**Kick-off: street skateboard truck with wheels**

Our dealers want a complete truck for street and skatepark riders: the steering axle under a board, sold singly with two wheels and their bearings fitted. Two go under each deck. Plan for 100,000 trucks a year.

**Fits to**
- A flat 8 inch (203.2 mm) deck. With the truck straight, its width must match the deck's to within 1 mm.
- Four deck holes on 41.28 x 53.98 mm, for 10-32 or M5 screws. The nuts are on the truck's side and must take a socket 13 mm across with the truck assembled.
- Spare skate bearings, 8 x 22 x 7 mm.
- The rider's skate tool, with 3/8, 1/2 and 9/16 inch sockets.

**Ride**
- The deck leans at least 14 degrees each way, with no metal touching metal.
- At 10 degrees of lean the truck steers 6 to 9 degrees, and it returns to straight by itself.
- The rider can make the steering softer or stiffer without taking the truck apart, and the setting holds.
- Road to underside of deck: 90 mm at most.
- The wheels spin freely, with no more than 0.5 mm of end play, and can be pushed into a slide on smooth concrete.

**Abuse**
- A 100 kg rider stands on one truck. Landings reach 4,000 N, shared by both wheels or taken on the truck's sliding face.
- Riders slide the truck along rails and ledges. With the truck straight, 2 mm of that face may wear away before any other metal touches the ledge.
- Road water and grit must stay out of the bearings.

**Mass**
- 540 g at most, complete with wheels and bearings.

**Making it**
We are a general manufacturer of metal, plastic and rubber goods, with machining, sheet metal, forging, casting, moulding, welding and finishing in house or close by, and the usual suppliers of heat treatment, fasteners and standard parts.

## Design

### What lean and steer ask of the geometry

The axle has to turn about a line that slopes to the deck. For such a line, tan(steer) = sin(lean) x tan(slope). At 10 degrees of lean, 6 to 9 degrees of steer needs a slope between 31 and 42 degrees. A 30 degree line gives only 5.7 degrees and a 50 degree line gives 11.7. I take 38.2 degrees, which gives 7.8.

Lean also sets the height. The low wheel swings towards the deck, and the outer edge of its tread, 89 mm from the middle, arrives first. With 53 mm wheels, 14 degrees of lean needs the axle about 48 mm from the deck. I place it at 52 mm, so the tread reaches the deck at about 17 degrees, when the hanger has swung 21 degrees about its axis. A 60 mm wheel at this height would touch just past 14 degrees and leave almost nothing over. Road to deck is 52 + 26.5 = 78.5 mm.

### Rubber joints or a hinge

A plain hinge pin on the sloping line would be strong enough: 4,000 N on a 12 x 30 mm pin is 11 MPa. But it passes every landing on metal to metal, holds grit in a long bearing and still needs springs.

Instead the hanger is held at two soft places. A ball-ended stub sits in a plastic pivot cup, and a ring is squeezed between two urethane bushings on a kingpin. The line from ball to ring is the steering axis. The bushings carry load, return the hanger to straight and set the stiffness.

The ball lies 18.4 mm behind the middle of the hole pattern and the ring 15.3 mm ahead of it, with the axle 9 mm behind. By levers, a 4,000 N landing puts about 2,900 N on the cup and 1,100 N on the ring.

### Fitting the wheels into 8 inches

The axle is 203.2 mm long. Each side holds two washers of 0.91 mm, a 24 mm stack of two bearings and a spacer, and a 6.4 mm nut: 32.2 mm. A 137 mm hanger would leave only 0.9 mm of axle past each nut, with little spare thread, and a nut that works off frees the wheel. So the hanger is 135 mm wide and the axle is threaded for 10 mm at each end: 1.9 mm of axle stands past each nut, one full thread beyond its 0.7 mm chamfer.

At the hanger's end the axle bends under 2,000 N x 12.9 mm = 25.8 Nm. On 7.94 mm that is 526 MPa, too much for plain low-carbon steel. It is 42CrMo4, hardened and tempered to about 35 HRC, which yields at about 900 MPa.

Pressing the axle into a drilled hanger means a hole 135 mm deep, 17 times its diameter. I cast the hanger round the axle instead. Two grooves stop it sliding and a rolled knurl stops it turning.

### A hanger that is also a wear face

The arms deepen towards the middle along an arc, as the bending does. The worst section is about 45 mm out. Counted as an ellipse 17 mm wide and 20.4 mm high, it sees 70.8 Nm / 695 mm³ = 102 MPa. Untreated A356 aluminium yields at about 90 MPa; in T6 it bears 165.

Counted from its root inside the web, the 12 mm stub takes about 82 MPa: 58 from the sideways part of its load on a 10 mm lever and 24 from the push along it.

The crown stands 9 mm above the axle's centre. The kingpin's tip ends 2.9 mm below the crown, so a ledge meets the hanger first.

### Kingpin, bushings and adjustment

The kingpin is 3/8-24 and leans 15 degrees. It is pressed in from the deck side, where its head lies in a pocket. Its first 14 mm are splined, so it stays still while the nut turns. If the ring's whole 1,100 N pushed sideways, the edge of the baseplate's bore would see about 94 MPa.

The lower bushing is a barrel 14 mm tall, squeezed to 13. The upper is a cone 10 mm tall, squeezed to 9. All three bushing seats are 25.4 mm across, so spares fit. One turn of the nut moves 1.06 mm, and the 2 mm of squeeze lets it go back 1.5 turns without play. It can go 1.5 turns down as well. The ring's 16 mm hole lets the 9.5 mm pin rock 19 degrees without touching.

### How each piece is made at 100,000 a year

- **Baseplate and hanger:** gravity die cast in A356, then T6 at a heat treater. Pressure die casting is faster but traps gas, which blisters in that treatment. The dies ask for draft and fillets. The baseplate's holes, bushing seat, kingpin bore and pivot socket are cut afterwards. The hanger's seats are cored and its ends formed by sleeves on the axle, so no cutter comes near the axle.
- **Axle:** cut from drawn bar, with threads, grooves and knurl rolled. It is tempered at 560 °C, above the casting's 535 °C soak, but the melt is hotter, so its hardness after casting has to be measured. The bearing seats are ground.
- **Kingpin:** cold headed in 23MnB4, rolled and hardened to grade 8.
- **Pivot cup:** injection moulded TPU with an even wall.
- **Bushings and wheels:** cast polyurethane, 88A for the bushings and 99A for the wheels, hard enough to slide. The tread is turned true.
- **Washers:** pressed from DC01 strip. **Spacers:** cut from 6061-T6 tube.

Bought parts are four 608-2RS bearings, sealed on both sides, and thin nylon-insert lock nuts: 1/2 inch across flats on the axle and 9/16 on the kingpin. The nylon holds the rider's setting.

### Putting it together

Press the kingpin into the baseplate and push in the pivot cup. Slide on the lower bushing, lower the hanger over the pin and guide its stub into the cup. Add upper bushing, cup washer and nut. Press a bearing into each wheel, drop in the spacer and press in the second bearing. Each wheel goes on between two washers, and its nut clamps the inner rings and the spacer.

### Check against the brief

The changes asked for below are not yet in the model that follows; they hold up its release.

- **Width:** met, 203.2 mm.
- **Deck holes:** met, 5.3 mm holes on 41.28 x 53.98 mm.
- **Socket on the deck nuts:** about 7 mm is free round each screw's axis with the hanger straight, enough for 13 mm; to be tested on castings.
- **Bearings and tools:** met. A standard bearing has about 0.06 mm of play on the axle.
- **Lean:** missed until the bushings are worked out. The wheel stops it at about 17 degrees. The nearest metal is then an estimated 1 mm apart, or 0.6 mm with the kingpin nut fully down; to be tested. A wheel that bites the deck throws the rider, so the bushings must let a 100 kg rider lean 14 degrees with the nut backed off, yet hold him short of 17 with it fully down; their shape and hardness have to be worked out and tested, and may stiffen the steering. At looser settings the wheel can still bite. That stays open: a soft stop that holds it off at every setting must be worked out.
- **Steer:** met, 7.8 degrees at 10 of lean. Return to straight is to be tested.
- **Adjustment:** met, 1.5 turns each way. How well the nylon holds is to be tested.
- **Ride height:** met, 78.5 mm.
- **End play:** met, 0.2 mm beside the bearings' own slight play, as the spacer is 0.2 mm longer than the wheel's land. Free spin and sliding are to be tested.
- **Standing and landing:** with a landing in the middle of the treads, hanger arms, stub, axle and kingpin bore hold a single landing by the sums above (their fatigue life has to be worked out), and each bearing takes 1,000 N against a static rating of about 1,370. At the edge of a tread the arms still hold, at about 128 MPa, but one bearing takes the wheel's whole 2,000 N and the axle sees 2,000 N x 21.4 mm, or 872 MPa. The bearing misses and the axle barely passes: a bearing of this size rated for at least 2,000 N must be found, since only a tread about 6 mm wide would spare this one. Both are then to be tested, as are the kingpin, the rest of the baseplate, the ring, cup, bushings and wheels. Standing is a quarter of the landing.
- **Wear:** met with the truck straight, 2.9 mm. The margin shrinks while a landing squeezes the bushings; by how much has to be calculated with the new ones.
- **Water and grit:** to be tested; only the bearings' own seals keep them out.
- **Mass:** missed. The estimate is about 555 g, 15 over. The castings must lose at least that, about 5.6 cm³; where the hanger's web and the baseplate's ridge can spare it has to be worked out, their strength tested and the finished truck weighed.

Two weak spots are unsolved. The aluminium between the axle and the room for the kingpin nut is only 2.2 mm thick, thin for a casting; its strength has to be worked out, or that room made narrower. At full steer, a landing that sinks the ring by more than about 2 mm brings the cup washer onto the hanger, metal on metal; it needs a smaller washer or a stiffer lower bushing.

design.py (build123d, millimetres) builds the pieces and their assembly, and ends with product, the parts list, where each made piece names the folder of its shop programs. Its other words: bodies: what moves as one, the first standing still; joins: how the copies of a body hold; joints: a tree, each at 0 in the pose drawn; holds_by: the pair that keeps a setting, or hand, or load; order: each copy with the way it comes from, and how far; show: about six seconds of the product at work; stands: false if it is held, hung or bolted down; mounted: what a wall, door or bench holds; comes_out: pulls right out; flexes: a piece that bends as the hinge; part_of: the larger machine; carries: the load of its use; yearly: how many are made in a year; spec: the ratings, loads, sizes and flows of such a product.

FILE: design.py
"""Street skateboard truck, 140 class, with 53 mm wheels. It stands on its deck face, pivot toward -y."""
from math import cos, hypot, radians, sin, sqrt, tan

from build123d import *


INCH = 25.4
UNF_PITCH = INCH / 24
ON_FLOOR = (Align.CENTER, Align.CENTER, Align.MIN)
HANGING = (Align.CENTER, Align.CENTER, Align.MAX)

# Layout
AXLE_Y, AXLE_Z = -9, 52  # from the middle of the hole pattern and from the deck; a socket passes the web to the deck nuts
WEB_LEAN, PIVOT_LEAN, KINGPIN_LEAN = 10.5, 20, 15  # from upright
HEAD_Y, HEAD_Z = 23, 8  # where the kingpin's head bears
STEER = 21  # the hanger's swing each way, until a wheel all but meets the deck
TIGHTEN, UNSCREW = 1.5 * 360, 9 * 360  # the kingpin nut goes down until three threads show, or right off to change the bushings
DRAFT = 3
SEAT_D = INCH  # all three bushing seats take standard skate bushings, up to 1 inch across

# Baseplate
HOLES_X, HOLES_Y, HOLE_D = 41.28, 53.98, 5.3  # standard deck pattern, for 10-32 screws or M5 (ISO 273 fine)
PLATE_W, PLATE_L, PLATE_T, PLATE_Y = 52, 78, 4.5, -1.5
PLATE_R, PLATE_EDGE_R = 5, 0.5
PANEL_W, PANEL_L, PANEL_R, PANEL_DEPTH, PANEL_DRAFT = 7.5, 44, 3.5, 0.6, 20
RIDGE_H, RIDGE_FOOT_R, RIDGE_EDGE_R = 30, 2.5, 0.8
RIDGE_ROWS = [(-42, 6.5, 12), (-33, 11.5, 10), (-24, 13.5, 11), (-14, 12.5, 13), (-4, 10.5, 12),
              (4, 12, 6), (12, 14.5, 2), (20, 15.2, 2), (28, 12.4, 2), (36, 10, 2), (44, 10, 2)]  # y, half width, lean of the flanks; the tail narrows for a socket on the deck nuts
BOSS_Y = 19  # nose and tail are round about this upright
NOSE = [(59, 4.4), (46, 18), (40.5, 32)]  # radius, z of the crowned ramp before the pivot socket
TAIL = [(17.8, 4.3), (16, 6.5), (14.8, 32)]  # radius, z behind the bushing seat
SADDLE = (-2.5, 11.5)  # y, z of the dip between socket and bushing seat
SOCKET_D, SOCKET_DEPTH = 5 / 8 * INCH, 3.5  # depth to the centre of its round floor
SEAT_H, SEAT_DEPTH = 15, 2  # built-in lower cup, spot-faced square to the kingpin; it needs no washer
KINGPIN_BORE = 9.55  # 3/8 inch reamer, a thousandth over
HEAD_POCKET_Y, HEAD_POCKET_L = HEAD_Y + 1, 20  # its mouth is long, so that the head slides in aslant
HEAD_PLAY, HEAD_MOUTH_PLAY, HEAD_POCKET_R = 1, 1.5, 1.5  # a side, at the pocket's floor and mouth; its corner
CORE_OUT_W, CORE_OUT_L, CORE_OUT_Y = 15, 20, 1  # pocket under the saddle
CORE_OUT_H, CORE_OUT_PITCH = 9.5, 27  # its sloping roof

# Hanger
HANGER_W, BARREL_END_R, BARREL_MID_R = 135, 8.5, 9
WEB_ARC_R, WEB_TIP = 82, 4.5  # the web's lower edge is an arc from each end, blunted where the two meet
WEB_TAPER, WEB_EDGE, WEB_END_EDGE = 4.2, 4.5, 7.3  # lean of its faces; depth of its rounded edge, in the middle and at the ends
WEB_STEPS = 20
NECK_DEPTH, NECK_FILLET, STUB_L, STUB_D = 33, 4, 10, 12
RING_WEB, RING_HOLE, RING_SEAT_DEPTH, SEAT_CORNER = 3.5, 16, 1.25, 0.8  # between the bushings
YOKE_ROWS = [(-3.5, 15, 16.1), (5, 17, 26), (20, 22, 55)]  # height, radius, half width at the root
YOKE_L, YOKE_DRAFT, YOKE_EDGE_R, YOKE_FILLET = 40, 1.5, 1.5, 3
YOKE_TOP = [(19, 4.5), (0, 8), (-16, 18.5)]  # y, height: its cheeks rise in one sweep from the ring to the barrel
BOWL_ROWS = [(5, 15, 12.85), (10, 20, 13), (48, 25, 13.7)]  # height, radius, reach toward the axle: room for the cup washer and a socket

# Axle, with 5/16-24 UNF ends
AXLE_D, AXLE_L, AXLE_THREAD = 5 / 16 * INCH, 8 * INCH, 10  # both seats are ground to h6, so that a 608 always slips on
SHANK_D, SHANK_L, SHANK_LEAD = 8.2, 70, 1  # the middle, deep in the casting, stays unground
GROOVE_D, GROOVE_W, GROOVE_X = 7.2, 3, 30  # two grooves key it in the casting
KNURL_L = 40  # a knurl between them keeps it from turning; its teeth are left out
TIP_CHAMFER = 0.7

# Kingpin, 3/8-24 UNF x 2 inch
KINGPIN_D, KINGPIN_L, KINGPIN_THREAD = 3 / 8 * INCH, 2 * INCH, 16
HEAD_D, HEAD_H, HEAD_FILLET, HEAD_CHAMFER = 15, 4.5, 0.5, 0.6
SPLINE_D, SPLINE_L, SPLINE_LEAD = 9.75, SEAT_H - 1, 0.8  # over the crests of a knurl that cuts its way into the whole bore and keeps the pin from turning

# Bushings, cup washer and pivot cup
BUSHING_SHORE, WHEEL_SHORE = 88, 99  # Shore A of the cast polyurethane
BUSHING_D, BUSHING_BORE, BUSHING_BAND = 25, 9.7, 2.5
LOWER_H, LOWER_CHAMFER = 13, 0.5  # a barrel, as it sits
UPPER_H, UPPER_END_D, UPPER_CHAMFER = 9, 19.5, 1.6  # a cone, as it sits
PRELOAD = 1  # each bushing is this much taller than it sits, so the nut can go back a turn and a half
CUP_WASHER_D, CUP_WASHER_H, CUP_WASHER_T, CUP_WASHER_HOLE = 21.5, 3, 1.52, 9.8
CUP_WASHER_FLAT, CUP_WASHER_BEND, CUP_WASHER_RIM = 14.5, 3, 50  # flat middle, inside radius and rim angle
RIM_D, RIM_T = 17.5, 1  # the pivot cup's rim
CUP_PRESS, CUP_PLAY = 0.3, 0.3  # pressed into its socket, the cup closes snugly on the stub and gives as it rocks

# Wheels and what carries them
WHEEL_D, WHEEL_W, TREAD_W, WHEEL_SIDE_R = 53, 33, 17, 26
WHEEL_MOUTH_D, WHEEL_FACE_D = 23, 25
BEARING_BORE, BEARING_D, BEARING_W = 8, 22, 7  # 608-2RS
INNER_RING_D, SEAL_D, SEAL_DEPTH = 12.5, 18.4, 0.3
WHEEL_SEAT_D, WHEEL_BORE = 21.6, 16  # the urethane stretches over a 608 bearing
SPACER_D, SPACER_BORE, SPACER_L = 7 / 16 * INCH, 8.2, 10
LAND_W = SPACER_L - 0.2  # between the wheel's seats: the nut clamps the spacer, never the balls
WASHER_D, WASHER_HOLE, WASHER_T = 12, 8.1, 0.91
AXLE_NUT_AF, AXLE_NUT_H, HEX_CHAMFER = INCH / 2, 6.4, 0.6  # thin nylon-insert lock nuts, series NTE
KINGPIN_NUT_AF, KINGPIN_NUT_H = 9 / 16 * INCH, 6.5

RING_H = SEAT_H + LOWER_H + RING_WEB / 2
UPPER_SEAT_H = RING_H + RING_WEB / 2
NUT_SEAT_H = UPPER_SEAT_H + UPPER_H + CUP_WASHER_T
HUB_W = SPACER_L + 2 * BEARING_W
WHEEL_X = HANGER_W / 2 + WASHER_T + HUB_W / 2

AXLE = Pos(0, AXLE_Y, AXLE_Z) * Rot(-WEB_LEAN, 0, 0)
KINGPIN = Pos(0, HEAD_Y, HEAD_Z) * Rot(KINGPIN_LEAN, 0, 0)
NECK = Pos(0, 0, -NECK_DEPTH) * Rot(WEB_LEAN - PIVOT_LEAN, 0, 0)  # in the hanger
RING = AXLE.inverse() * KINGPIN * Pos(0, 0, RING_H)  # in the hanger
PIVOT = AXLE * NECK * Pos(0, 0, -STUB_L)
HUBS = [AXLE * Rot(0, 90 * side, 0) * Pos(0, 0, WHEEL_X) for side in (-1, 1)]  # z points outward


def slope(degrees):
    return tan(radians(degrees))


def side_view(place, y, z):
    """Where a point of a tilted frame lies, as (y, z)."""
    point = (place * Pos(0, y, z)).position
    return point.Y, point.Z


def ridge_section(y, half, lean):
    """Leaning flanks that run out into the flange in a fillet."""
    foot = PLATE_T - 0.15
    run = RIDGE_FOOT_R * slope(45 - lean / 2)
    toe, heel = (half + run, foot), (half - run * sin(radians(lean)), foot + run * cos(radians(lean)))
    top = (half - (RIDGE_H - foot) * slope(lean), RIDGE_H)
    with BuildSketch(Plane.XZ.offset(-y)) as section:
        with BuildLine():
            Line((toe[0], PLATE_T / 2), toe)
            RadiusArc(toe, heel, RIDGE_FOOT_R)
            Line(heel, top)
            mirror(about=Plane.YZ)
            Line(top, (-top[0], RIDGE_H))
            Line((toe[0], PLATE_T / 2), (-toe[0], PLATE_T / 2))
        make_face()
    return section.sketch


def ridge_end(points, foot_slope, side):
    """Half a body of revolution about the boss, with a hollow foot."""
    with BuildPart() as end:
        with BuildSketch(Plane(origin=(0, BOSS_Y, 0), x_dir=(side, 0, 0), z_dir=(0, -side, 0))):
            with BuildLine():
                toe, knee, top = map(Vector, points)
                Spline(toe, knee, tangents=[(-1, foot_slope), top - knee])
                Polyline(knee, top, (0, top.Y), (0, 0), (toe.X, 0), toe)
            make_face()
        revolve(axis=Axis((0, BOSS_Y, 0), (0, 0, 1)), revolution_arc=180)
    return end.part


def baseplate_casting():
    """The baseplate before its holes, socket and bushing seat are cut."""
    with BuildPart() as ridge:
        loft([ridge_section(*row) for row in RIDGE_ROWS])
        add(ridge_end(NOSE, 0.45, -1) + ridge_end(TAIL, 0.3, 1), mode=Mode.INTERSECT)
        with BuildSketch(Plane.YZ):  # socket face, saddle and seat face
            with BuildLine():
                socket_face = [side_view(PIVOT, y, SOCKET_DEPTH) for y in (-20, RIM_D / 2 + 0.5)]
                seat_face = [side_view(KINGPIN, y, SEAT_H + SEAT_DEPTH) for y in (-SEAT_D / 2 - 2.5, 30)]
                Spline(socket_face[1], SADDLE, seat_face[0], tangents=[(1, -slope(PIVOT_LEAN)), (1, 2)])
                Polyline(*seat_face, (0, 2 * RIDGE_H), *socket_face)
            make_face()
        extrude(amount=PLATE_W / 2, both=True, mode=Mode.SUBTRACT)

    with BuildPart() as plate:
        with BuildSketch(), Locations((0, PLATE_Y)):
            RectangleRounded(PLATE_W, PLATE_L, PLATE_R)
        extrude(amount=PLATE_T, taper=DRAFT)
        fillet(plate.edges().group_by(Axis.Z)[-1], PLATE_EDGE_R)
        add(ridge.part)
        housing = plate.edges().filter_by_position(Axis.Y, -PLATE_L / 2, AXLE_Y).filter_by_position(Axis.Z, 2 * PLATE_T, RIDGE_H)
        fillet(housing, RIDGE_EDGE_R)
        with BuildSketch(Plane.XY.offset(PLATE_T)), GridLocations(HOLES_X, 0, 2, 1):  # sunk side panels
            RectangleRounded(PANEL_W, PANEL_L, PANEL_R)
        extrude(amount=-PANEL_DEPTH, taper=PANEL_DRAFT, mode=Mode.SUBTRACT)
        with BuildPart(mode=Mode.SUBTRACT) as head_pocket:
            with BuildSketch(Plane(KINGPIN)):
                Circle(HEAD_D / 2 + HEAD_PLAY)
            with BuildSketch(Plane.XY.offset(-1)), Locations((0, HEAD_POCKET_Y)):
                Ellipse(HEAD_D / 2 + HEAD_MOUTH_PLAY, HEAD_POCKET_L / 2)
            loft(ruled=True)
            fillet(head_pocket.faces().sort_by(Axis.Z)[-1].edges(), HEAD_POCKET_R)
        with Locations(KINGPIN):  # a dimple clears the radius under the head
            Cone(KINGPIN_BORE / 2 + 0.7, KINGPIN_BORE / 2 - 1.3, 2, align=ON_FLOOR, mode=Mode.SUBTRACT)
        with BuildPart(mode=Mode.SUBTRACT) as core_out:
            with BuildSketch(), Locations((0, CORE_OUT_Y)):
                RectangleRounded(CORE_OUT_W, CORE_OUT_L, 4)
            extrude(amount=2 * CORE_OUT_H, taper=DRAFT)
            split(bisect_by=Plane(Pos(0, CORE_OUT_Y, CORE_OUT_H) * Rot(CORE_OUT_PITCH, 0, 0)), keep=Keep.BOTTOM)
            fillet(core_out.faces().sort_by(Axis.Z)[-1].edges(), 2)
    return plate.part


def ball_end(radius, height, flare=0):
    """A ball at the origin with a shank that rises from it."""
    side = Vector(radius, 0).rotate(Axis.Z, -flare)
    with BuildPart() as end:
        with BuildSketch(Plane.XZ):
            with BuildLine():
                RadiusArc((0, -radius), side, -radius)
                Polyline(side, (side.X + (height - side.Y) * slope(flare), height), (0, height), (0, -radius))
            make_face()
        revolve()
    return end.part


def make_baseplate():
    with BuildPart() as plate:
        add(baseplate_casting())
        with GridLocations(HOLES_X, HOLES_Y, 2, 2):
            Hole(HOLE_D / 2)
        with Locations(KINGPIN * Pos(0, 0, SEAT_H + SEAT_DEPTH)):
            CounterBoreHole(KINGPIN_BORE / 2, SEAT_D / 2, SEAT_DEPTH)
        with Locations(PIVOT):
            add(ball_end(SOCKET_D / 2, SOCKET_DEPTH + 1), mode=Mode.SUBTRACT)
    return plate.part


def web_section(x):
    """Round over the axle, flat on both faces, rounded at the lower edge."""
    out = abs(x) / (HANGER_W / 2)
    radius = BARREL_MID_R - (BARREL_MID_R - BARREL_END_R) * out ** 2
    depth = BARREL_END_R + WEB_ARC_R - sqrt(WEB_ARC_R ** 2 - (HANGER_W / 2 - hypot(x, WEB_TIP)) ** 2)
    edge = WEB_EDGE + (WEB_END_EDGE - WEB_EDGE) * out ** 4
    top = Vector(radius, 0).rotate(Axis.Z, -WEB_TAPER)
    low = Vector(top.X - (depth - edge + top.Y) * slope(WEB_TAPER), edge - depth)
    bulge = low + Vector(-slope(WEB_TAPER), -1) * edge * 4 / 3
    other = lambda point: Vector(-point.X, point.Y)
    with BuildSketch(Plane.YZ.offset(x)) as section:
        with BuildLine():
            ThreePointArc(other(top), (0, radius), top)
            Line(top, low)
            Bezier(low, bulge, other(bulge), other(low))
            Line(other(low), other(top))
        make_face()
    return section.sketch


def yoke_section(height, radius, root):
    """The ring, with hollow flanks that sweep out to the web. It tips a little, which gives the underside its draft."""
    side = Vector(radius, 0).rotate(Axis.Z, YOKE_DRAFT)
    with BuildSketch(Plane(RING * Pos(0, 0, height) * Rot(YOKE_DRAFT, 0, 0))) as section:
        with BuildLine():
            ThreePointArc((-side.X, side.Y), (0, radius), side)
            for way in (-1, 1):
                TangentArc((way * side.X, side.Y), (way * root, -YOKE_L), tangent=(way * slope(YOKE_DRAFT), -1))
            Line((-root, -YOKE_L), (root, -YOKE_L))
        make_face()
    return section.sketch


def seat_core(depth):
    with BuildPart() as core:
        Cone(SEAT_D / 2, SEAT_D / 2 + depth * slope(DRAFT), depth, align=ON_FLOOR)
        fillet(core.edges().sort_by(Axis.Z)[0], SEAT_CORNER)
    return core.part


def upper_seat():
    """The upper bushing's seat, which opens into a bowl."""
    with BuildPart() as room:
        with Locations((0, 0, RING_WEB / 2)):
            add(seat_core(RING_SEAT_DEPTH))
        add(room.faces().sort_by(Axis.Z)[-1])
        for height, radius, reach in BOWL_ROWS:
            with BuildSketch(Plane.XY.offset(height)), Locations((0, radius - reach)):
                Circle(radius)
        loft(ruled=True)
    return RING * room.part


def lower_seat():
    """The lower bushing's seat, and the oversize hole in which the kingpin sways."""
    with BuildPart() as room:
        with Locations(RING * Pos(0, 0, -RING_WEB / 2)):
            add(seat_core(10), rotation=(180, 0, 0))
            Cone(RING_HOLE / 2 + 0.3, RING_HOLE / 2, RING_WEB, align=ON_FLOOR)
    return room.part


def yoke():
    """Carries the ring behind the web."""
    with BuildPart() as part:
        loft([yoke_section(*row) for row in YOKE_ROWS])
        fillet(part.faces().sort_by(Axis.Z)[0].edges().sort_by(Axis.Y)[1:], YOKE_EDGE_R)
        with BuildSketch(Plane.YZ):
            with BuildLine():
                top = ThreePointArc(*[side_view(RING, *point) for point in YOKE_TOP])
                Polyline(top @ 1, ((top @ 1).X, -YOKE_L), (2 * YOKE_L, -YOKE_L), top @ 0)
            make_face()
        extrude(amount=HANGER_W / 2, both=True, mode=Mode.INTERSECT)
        sweep_face = part.faces().filter_by(GeomType.CYLINDER).sort_by(SortBy.AREA)[-1]
        fillet(sweep_face.edges().sort_by(Axis.Y)[1:], YOKE_EDGE_R)
    return part.part


def hanger_body():
    """The hanger's outside. The axle lies along x, the web in the plane y = 0."""
    with BuildPart() as hanger:
        loft([web_section(HANGER_W / 2 * k / WEB_STEPS) for k in range(-WEB_STEPS, WEB_STEPS + 1)])
        with Locations(NECK * Pos(0, 0, -STUB_L)):
            add(ball_end(STUB_D / 2, STUB_L + 2), rotation=(0, 0, 90))
        fillet(hanger.edges(Select.NEW), NECK_FILLET)
        add(yoke())
        fillet(hanger.edges(Select.NEW), YOKE_FILLET)
    return hanger.part


def make_hanger():
    with BuildPart() as hanger:
        add(hanger_body())
        add([upper_seat(), lower_seat()], mode=Mode.SUBTRACT)
        add(make_axle(), rotation=(0, 90, 0), mode=Mode.SUBTRACT)
    return hanger.part


def make_axle():
    with BuildPart() as axle:
        Cylinder(AXLE_D / 2, AXLE_L)
        chamfer(axle.edges().filter_by(GeomType.CIRCLE), TIP_CHAMFER)
        with BuildSketch(Plane.XZ):
            Polygon((0, 0), (SHANK_D / 2, 0), (SHANK_D / 2, SHANK_L / 2), (AXLE_D / 2, SHANK_L / 2 + SHANK_LEAD), (0, SHANK_L / 2 + SHANK_LEAD), align=None)
            mirror(about=Plane.XZ)
        revolve()
        with BuildSketch(Plane.XZ), Locations(*[(SHANK_D / 2, z) for z in (-GROOVE_X, GROOVE_X)]):
            Rectangle(SHANK_D - GROOVE_D, GROOVE_W)
        revolve(mode=Mode.SUBTRACT)
    return axle.part


def make_kingpin():
    with BuildPart() as pin:
        with BuildSketch(Plane.XZ) as outline:
            Polygon((0, -HEAD_H), (HEAD_D / 2, -HEAD_H), (HEAD_D / 2, 0), (SPLINE_D / 2, 0), (SPLINE_D / 2, SPLINE_L),
                    (KINGPIN_D / 2, SPLINE_L + SPLINE_LEAD), (KINGPIN_D / 2, KINGPIN_L), (0, KINGPIN_L), align=None)
            chamfer(outline.vertices().group_by(Axis.Y)[-1].sort_by(Axis.X)[-1], TIP_CHAMFER)
            fillet(outline.vertices().group_by(Axis.Y)[1].sort_by(Axis.X)[0], HEAD_FILLET)
            chamfer(outline.vertices().group_by(Axis.X)[-1], HEAD_CHAMFER)
        revolve()
    return pin.part


def hexagon_blank(across_flats, height):
    """A hexagon with its corners turned off at both faces."""
    face, corner = 0.495 * across_flats, 0.58 * across_flats
    with BuildPart() as blank:
        with BuildSketch(Plane.XZ):
            Polygon((0, 0), (face, 0), (corner, HEX_CHAMFER), (corner, height - HEX_CHAMFER), (face, height), (0, height), align=None)
        revolve()
        with BuildSketch():
            RegularPolygon(across_flats / 2, 6, major_radius=False)
        extrude(amount=height, mode=Mode.INTERSECT)
    return blank.part


def lock_nut(thread, across_flats, height):
    """A thin nylon-insert nut; its crown is crimped over the insert in six places."""
    with BuildPart() as nut:
        Cylinder(across_flats / 2 - 0.3, height, align=ON_FLOOR)
        fillet(nut.edges().sort_by(Axis.Z)[-1], 1.5)
        add(hexagon_blank(across_flats, 0.65 * height))
        with Locations((0, 0, height)), PolarLocations(across_flats / 2 - 1, 6):
            Box(3, 0.6, 0.7, mode=Mode.SUBTRACT)
        Hole(thread / 2)
    return nut.part


def make_kingpin_nut():
    return lock_nut(KINGPIN_D, KINGPIN_NUT_AF, KINGPIN_NUT_H)


def make_axle_nut():
    return lock_nut(AXLE_D, AXLE_NUT_AF, AXLE_NUT_H)


def bushing(end_d, height, end_chamfer):
    """Stands on the face that lies in the hanger's ring; straight there, then tapered to its other end."""
    with BuildPart() as bush:
        with BuildSketch(Plane.XZ) as outline:
            Polygon((BUSHING_BORE / 2, 0), (BUSHING_D / 2, 0), (BUSHING_D / 2, BUSHING_BAND), (end_d / 2, height + PRELOAD), (BUSHING_BORE / 2, height + PRELOAD), align=None)
            chamfer(outline.vertices().group_by(Axis.Y)[-1].sort_by(Axis.X)[-1], end_chamfer)
            chamfer(outline.vertices().group_by(Axis.Y)[0].sort_by(Axis.X)[-1], SEAT_CORNER)
        revolve()
    return bush.part


def make_lower_bushing():
    return bushing(BUSHING_D, LOWER_H, LOWER_CHAMFER)


def make_upper_bushing():
    return bushing(UPPER_END_D, UPPER_H, UPPER_CHAMFER)


def make_cup_washer():
    """Lies on the bushing at z = 0, its rim turned down."""
    bend = CUP_WASHER_BEND + CUP_WASHER_T / 2
    with BuildPart() as washer:
        with BuildSketch(Plane.XZ):
            with BuildLine():
                flat = Line((CUP_WASHER_HOLE / 2, CUP_WASHER_T / 2), (CUP_WASHER_FLAT / 2, CUP_WASHER_T / 2))
                turn = JernArc(flat @ 1, flat % 1, bend, -CUP_WASHER_RIM)
                PolarLine(turn @ 1, CUP_WASHER_H, direction=turn % 1)
            trace(line_width=CUP_WASHER_T)
        revolve()
        with Locations((0, 0, CUP_WASHER_T)):  # the rim is trimmed
            Cylinder(CUP_WASHER_D / 2, CUP_WASHER_H, align=HANGING, mode=Mode.INTERSECT)
    return washer.part


def make_pivot_cup():
    """The origin is the centre of the stub's ball."""
    with BuildPart() as cup:
        with Locations((0, 0, SOCKET_DEPTH)):
            Cylinder(RIM_D / 2, RIM_T, align=ON_FLOOR)
        add(ball_end((SOCKET_D + CUP_PRESS) / 2, SOCKET_DEPTH))
        add(ball_end((STUB_D + CUP_PLAY) / 2, SOCKET_DEPTH + RIM_T), mode=Mode.SUBTRACT)
        chamfer(cup.edges().group_by(Axis.Z)[-1], 0.25)
    return cup.part

def make_wheel():
    with BuildPart() as wheel:
        with BuildSketch(Plane.XZ):
            with BuildLine():
                face = Polyline((WHEEL_BORE / 2, 0), (WHEEL_BORE / 2, LAND_W / 2), (WHEEL_SEAT_D / 2, LAND_W / 2),
                                (WHEEL_SEAT_D / 2, HUB_W / 2), (WHEEL_MOUTH_D / 2, WHEEL_W / 2), (WHEEL_FACE_D / 2, WHEEL_W / 2))
                side = RadiusArc(face @ 1, (WHEEL_D / 2, TREAD_W / 2), WHEEL_SIDE_R)
                Line(side @ 1, (WHEEL_D / 2, 0))
                mirror(about=Plane.XZ)
            make_face()
        revolve()
    return wheel.part


def sleeve(outside, bore, length):
    with BuildPart() as part:
        Cylinder(outside / 2, length)
        Hole(bore / 2)
    return part.part


def make_spacer():
    return sleeve(SPACER_D, SPACER_BORE, SPACER_L)


def make_axle_washer():
    return sleeve(WASHER_D, WASHER_HOLE, WASHER_T)

def make_inner_ring():
    with BuildPart() as inner:
        Cylinder(INNER_RING_D / 2, BEARING_W, align=ON_FLOOR)
        Hole(BEARING_BORE / 2)
    return inner.part


def make_outer_ring():
    """With its two rubber seals, which lie below the faces; their lips run on the inner ring."""
    with BuildPart() as outer:
        Cylinder(BEARING_D / 2, BEARING_W, align=ON_FLOOR)
        with Locations((0, 0, 0), (0, 0, BEARING_W)):
            Cylinder(SEAL_D / 2, 2 * SEAL_DEPTH, mode=Mode.SUBTRACT)
        Hole(INNER_RING_D / 2 + 0.05)
    return outer.part


if __name__ == "__main__":
    wheel, spacer, washer, nut = make_wheel(), make_spacer(), make_axle_washer(), make_axle_nut()
    inner, outer = make_inner_ring(), make_outer_ring()
    bearings = [hub * Pos(0, 0, z) for hub in HUBS for z in (-HUB_W / 2, SPACER_L / 2)]
    assembly = Compound(children=[
        Location() * make_baseplate(),  # Baseplate-1
        KINGPIN * make_kingpin(),  # Kingpin-1
        PIVOT * make_pivot_cup(),  # Pivot cup-1
        KINGPIN * Pos(0, 0, SEAT_H + LOWER_H + PRELOAD / 2) * Rot(180, 0, 0) * make_lower_bushing(),  # Lower bushing-1
        AXLE * make_hanger(),  # Hanger-1
        AXLE * Rot(0, 90, 0) * make_axle(),  # Axle-1
        KINGPIN * Pos(0, 0, UPPER_SEAT_H - PRELOAD / 2) * make_upper_bushing(),  # Upper bushing-1
        KINGPIN * Pos(0, 0, UPPER_SEAT_H + UPPER_H) * make_cup_washer(),  # Cup washer-1
        KINGPIN * Pos(0, 0, NUT_SEAT_H) * make_kingpin_nut(),  # Kingpin nut-1
        *[hub * wheel for hub in HUBS],  # Wheel
        *[hub * spacer for hub in HUBS],  # Spacer
        *[place * inner for place in bearings],  # Bearing inner ring
        *[place * outer for place in bearings],  # Bearing outer ring
        *[hub * Pos(0, 0, side * (HUB_W + WASHER_T) / 2) * washer for hub in HUBS for side in (-1, 1)],  # Axle washer
        *[hub * Pos(0, 0, HUB_W / 2 + WASHER_T) * nut for hub in HUBS],  # Axle nut
    ])


def thread(d, start, end, male=True):
    return {"male": male, "d": d, "pitch": UNF_PITCH, "from": [0, 0, start], "to": [0, 0, end]}


def wheel_steps(n):
    """Wheel n is built aside with its bearings and spacer, then goes on the axle between two washers."""
    outward, inward = [2 * n - 3, 0, 0], [3 - 2 * n, 0, 0]
    bearing = lambda k: [f"Bearing inner ring-{k}", f"Bearing outer ring-{k}"]
    return [{"group": f"wheel {n}", "steps": [{"put": [f"Wheel-{n}"]},
                                              {"put": bearing(2 * n - 1), "from": inward, "travel": 20},
                                              {"put": [f"Spacer-{n}"], "from": outward, "travel": 30},
                                              {"put": bearing(2 * n), "from": outward, "travel": 20}]},
            *[{"put": [copy], "from": outward, "travel": 45} for copy in (f"Axle washer-{2 * n - 1}", f"@wheel {n}", f"Axle washer-{2 * n}", f"Axle nut-{n}")]]


ALONG_KINGPIN, ALONG_PIVOT = Plane(KINGPIN).z_dir, Plane(PIVOT).z_dir
STEER_AXIS = ((AXLE * RING).position - PIVOT.position).normalized()

product = {
    "name": "Skateboard truck with wheels",
    "yearly": 100000,
    "pieces": {
        # Both castings are A356-T6: they go out to a heat treater after casting. They are tumbled, not blasted
        "Baseplate": {"folder": "baseplate", "material": "aluminium A356", "finish": "aluminium"},
        "Hanger": {"folder": "hanger", "material": "aluminium A356", "finish": "aluminium"},
        "Axle": {"folder": "axle", "material": "alloy steel 42CrMo4", "finish": "blackened steel",
                 "threads": [thread(AXLE_D, side * AXLE_L / 2, side * (AXLE_L / 2 - AXLE_THREAD)) for side in (-1, 1)]},
        "Kingpin": {"folder": "kingpin", "material": "bolt steel 23MnB4", "finish": "blackened steel",
                    "threads": [thread(KINGPIN_D, KINGPIN_L, KINGPIN_L - KINGPIN_THREAD)]},
        "Pivot cup": {"folder": "pivot_cup", "material": "TPU", "finish": "white plastic"},
        # Bushings and wheels are cast polyurethane, each of its own hardness, which cures in the mould like rubber
        "Lower bushing": {"folder": "lower_bushing", "material": "rubber", "finish": "white plastic"},
        "Upper bushing": {"folder": "upper_bushing", "material": "rubber", "finish": "white plastic"},
        "Wheel": {"folder": "wheel", "material": "rubber", "finish": "#f6f0e6 plastic"},
        "Cup washer": {"folder": "cup_washer", "material": "steel DC01", "finish": "blackened steel"},
        "Axle washer": {"folder": "axle_washer", "material": "steel DC01", "finish": "zinc steel"},
        "Spacer": {"folder": "spacer", "material": "aluminium 6061-T6", "finish": "aluminium"},
        # Greased for life, with a nitrile lip seal on each side against road water and grit
        "Bearing inner ring": {"bought": "BEARING 608-2RS", "material": "bearing steel 100Cr6", "grams": 4},
        "Bearing outer ring": {"bought": "BEARING 608-2RS", "material": "bearing steel 100Cr6", "grams": 8},
        # The top third of each nut's thread is its nylon ring
        "Kingpin nut": {"bought": "nylon-insert thin lock nut 3/8-24 UNF", "material": "steel", "finish": "blackened steel", "grams": 4.6,
                        "threads": [thread(KINGPIN_D, 0, KINGPIN_NUT_H, male=False)]},
        "Axle nut": {"bought": "nylon-insert thin lock nut 5/16-24 UNF", "material": "steel", "finish": "blackened steel", "grams": 3.2,
                     "threads": [thread(AXLE_D, 0, AXLE_NUT_H, male=False)]},
    },
    # The bushings deform between base and hanger, and the cup washer goes down with the nut but doesn't turn
    "bodies": {
        "base": ["Baseplate-1", "Kingpin-1", "Pivot cup-1", "Lower bushing-1", "Upper bushing-1"],
        "adjuster": ["Kingpin nut-1", "Cup washer-1"],
        "hanger": ["Hanger-1", "Axle-1", "Spacer-1", "Spacer-2", "Axle nut-1", "Axle nut-2",
                   *[f"{name}-{k}" for name in ("Bearing inner ring", "Axle washer") for k in (1, 2, 3, 4)]],
        "left wheel": ["Wheel-1", "Bearing outer ring-1", "Bearing outer ring-2"],
        "right wheel": ["Wheel-2", "Bearing outer ring-3", "Bearing outer ring-4"],
    },
    "joins": [["Hanger-1", "Axle-1", "overmould"], ["Kingpin-1", "Baseplate-1", "press"], ["Pivot cup-1", "Baseplate-1", "press"],
              *[[f"Bearing outer ring-{k}", f"Wheel-{(k + 1) // 2}", "press"] for k in (1, 2, 3, 4)]],
    "joints": [
        # The hanger turns on its ball end and on both bushings, which flex and spring it back to straight; the deck is the stop
        {"name": "steer", "type": "hinge", "on": "base", "moves": "hanger", "at": (PIVOT.position + (AXLE * RING).position) / 2, "axis": STEER_AXIS,
         "range": [-STEER, STEER], "flexes": "Upper bushing-1", "holds_by": ["Lower bushing-1", "Hanger-1"]},
        # The nut's nylon ring keeps the setting. Both bushings share the squeeze, so the ring sinks a little too
        {"name": "tension", "type": "screw", "on": "base", "moves": "adjuster", "at": KINGPIN.position, "axis": ALONG_KINGPIN,
         "pitch": UNF_PITCH, "range": [-TIGHTEN, UNSCREW], "comes_out": True, "holds_by": ["Kingpin nut-1", "Kingpin-1"]},
        {"name": "left wheel", "type": "hinge", "on": "hanger", "moves": "left wheel", "at": HUBS[0].position, "axis": [1, 0, 0]},
        {"name": "right wheel", "type": "hinge", "on": "hanger", "moves": "right wheel", "at": HUBS[1].position, "axis": [1, 0, 0]},
    ],
    "order": [
        {"put": ["Baseplate-1"]},
        {"put": ["Kingpin-1"], "from": -ALONG_KINGPIN, "travel": 65},
        {"put": ["Pivot cup-1"], "from": ALONG_PIVOT, "travel": 20},
        {"put": ["Lower bushing-1"], "from": ALONG_KINGPIN, "travel": 45},
        {"group": "hanger", "steps": [{"put": ["Axle-1"]}, {"put": ["Hanger-1"], "from": [1, 0, 0], "travel": 180}]},  # cast round the axle, not slid on
        {"put": ["@hanger"], "path": [ALONG_PIVOT * 5, ALONG_KINGPIN * 50]},
        *[{"put": [copy], "from": ALONG_KINGPIN, "travel": 30} for copy in ("Upper bushing-1", "Cup washer-1", "Kingpin nut-1")],
        *wheel_steps(1), *wheel_steps(2),
    ],
    "show": [
        {"move": {"left wheel": 360, "right wheel": 360}, "seconds": 1, "steady": True},
        {"move": {"steer": STEER, "left wheel": 900, "right wheel": 900}, "seconds": 1.5},
        {"move": {"steer": -STEER, "left wheel": 1620, "right wheel": 1620}, "seconds": 2},
        {"move": {"steer": 0, "left wheel": 2160, "right wheel": 2160}, "seconds": 1.2},
        {"move": {"tension": -360}, "seconds": 1},
    ],
    "carries": [{"on": ["Wheel-1", "Wheel-2"], "newtons": 1000}],  # the road's push under a rider of 100 kg on one truck
    "stands": False, "mounted": ["Baseplate-1"], "part_of": "skateboard",
    "spec": {"size": [AXLE_L, None, None], "grams": 540, "mates": [["Baseplate-1", f"holes {HOLES_X} x {HOLES_Y}"]],
             "loads": [{"on": "Hanger-1", "newtons": 4000, "way": [0, 0, -1]},  # a landing at four times the rider's weight, on a ledge or on both wheels
                       *[{"on": f"Wheel-{k}", "newtons": 2000, "way": [0, 0, -1]} for k in (1, 2)]]},
}
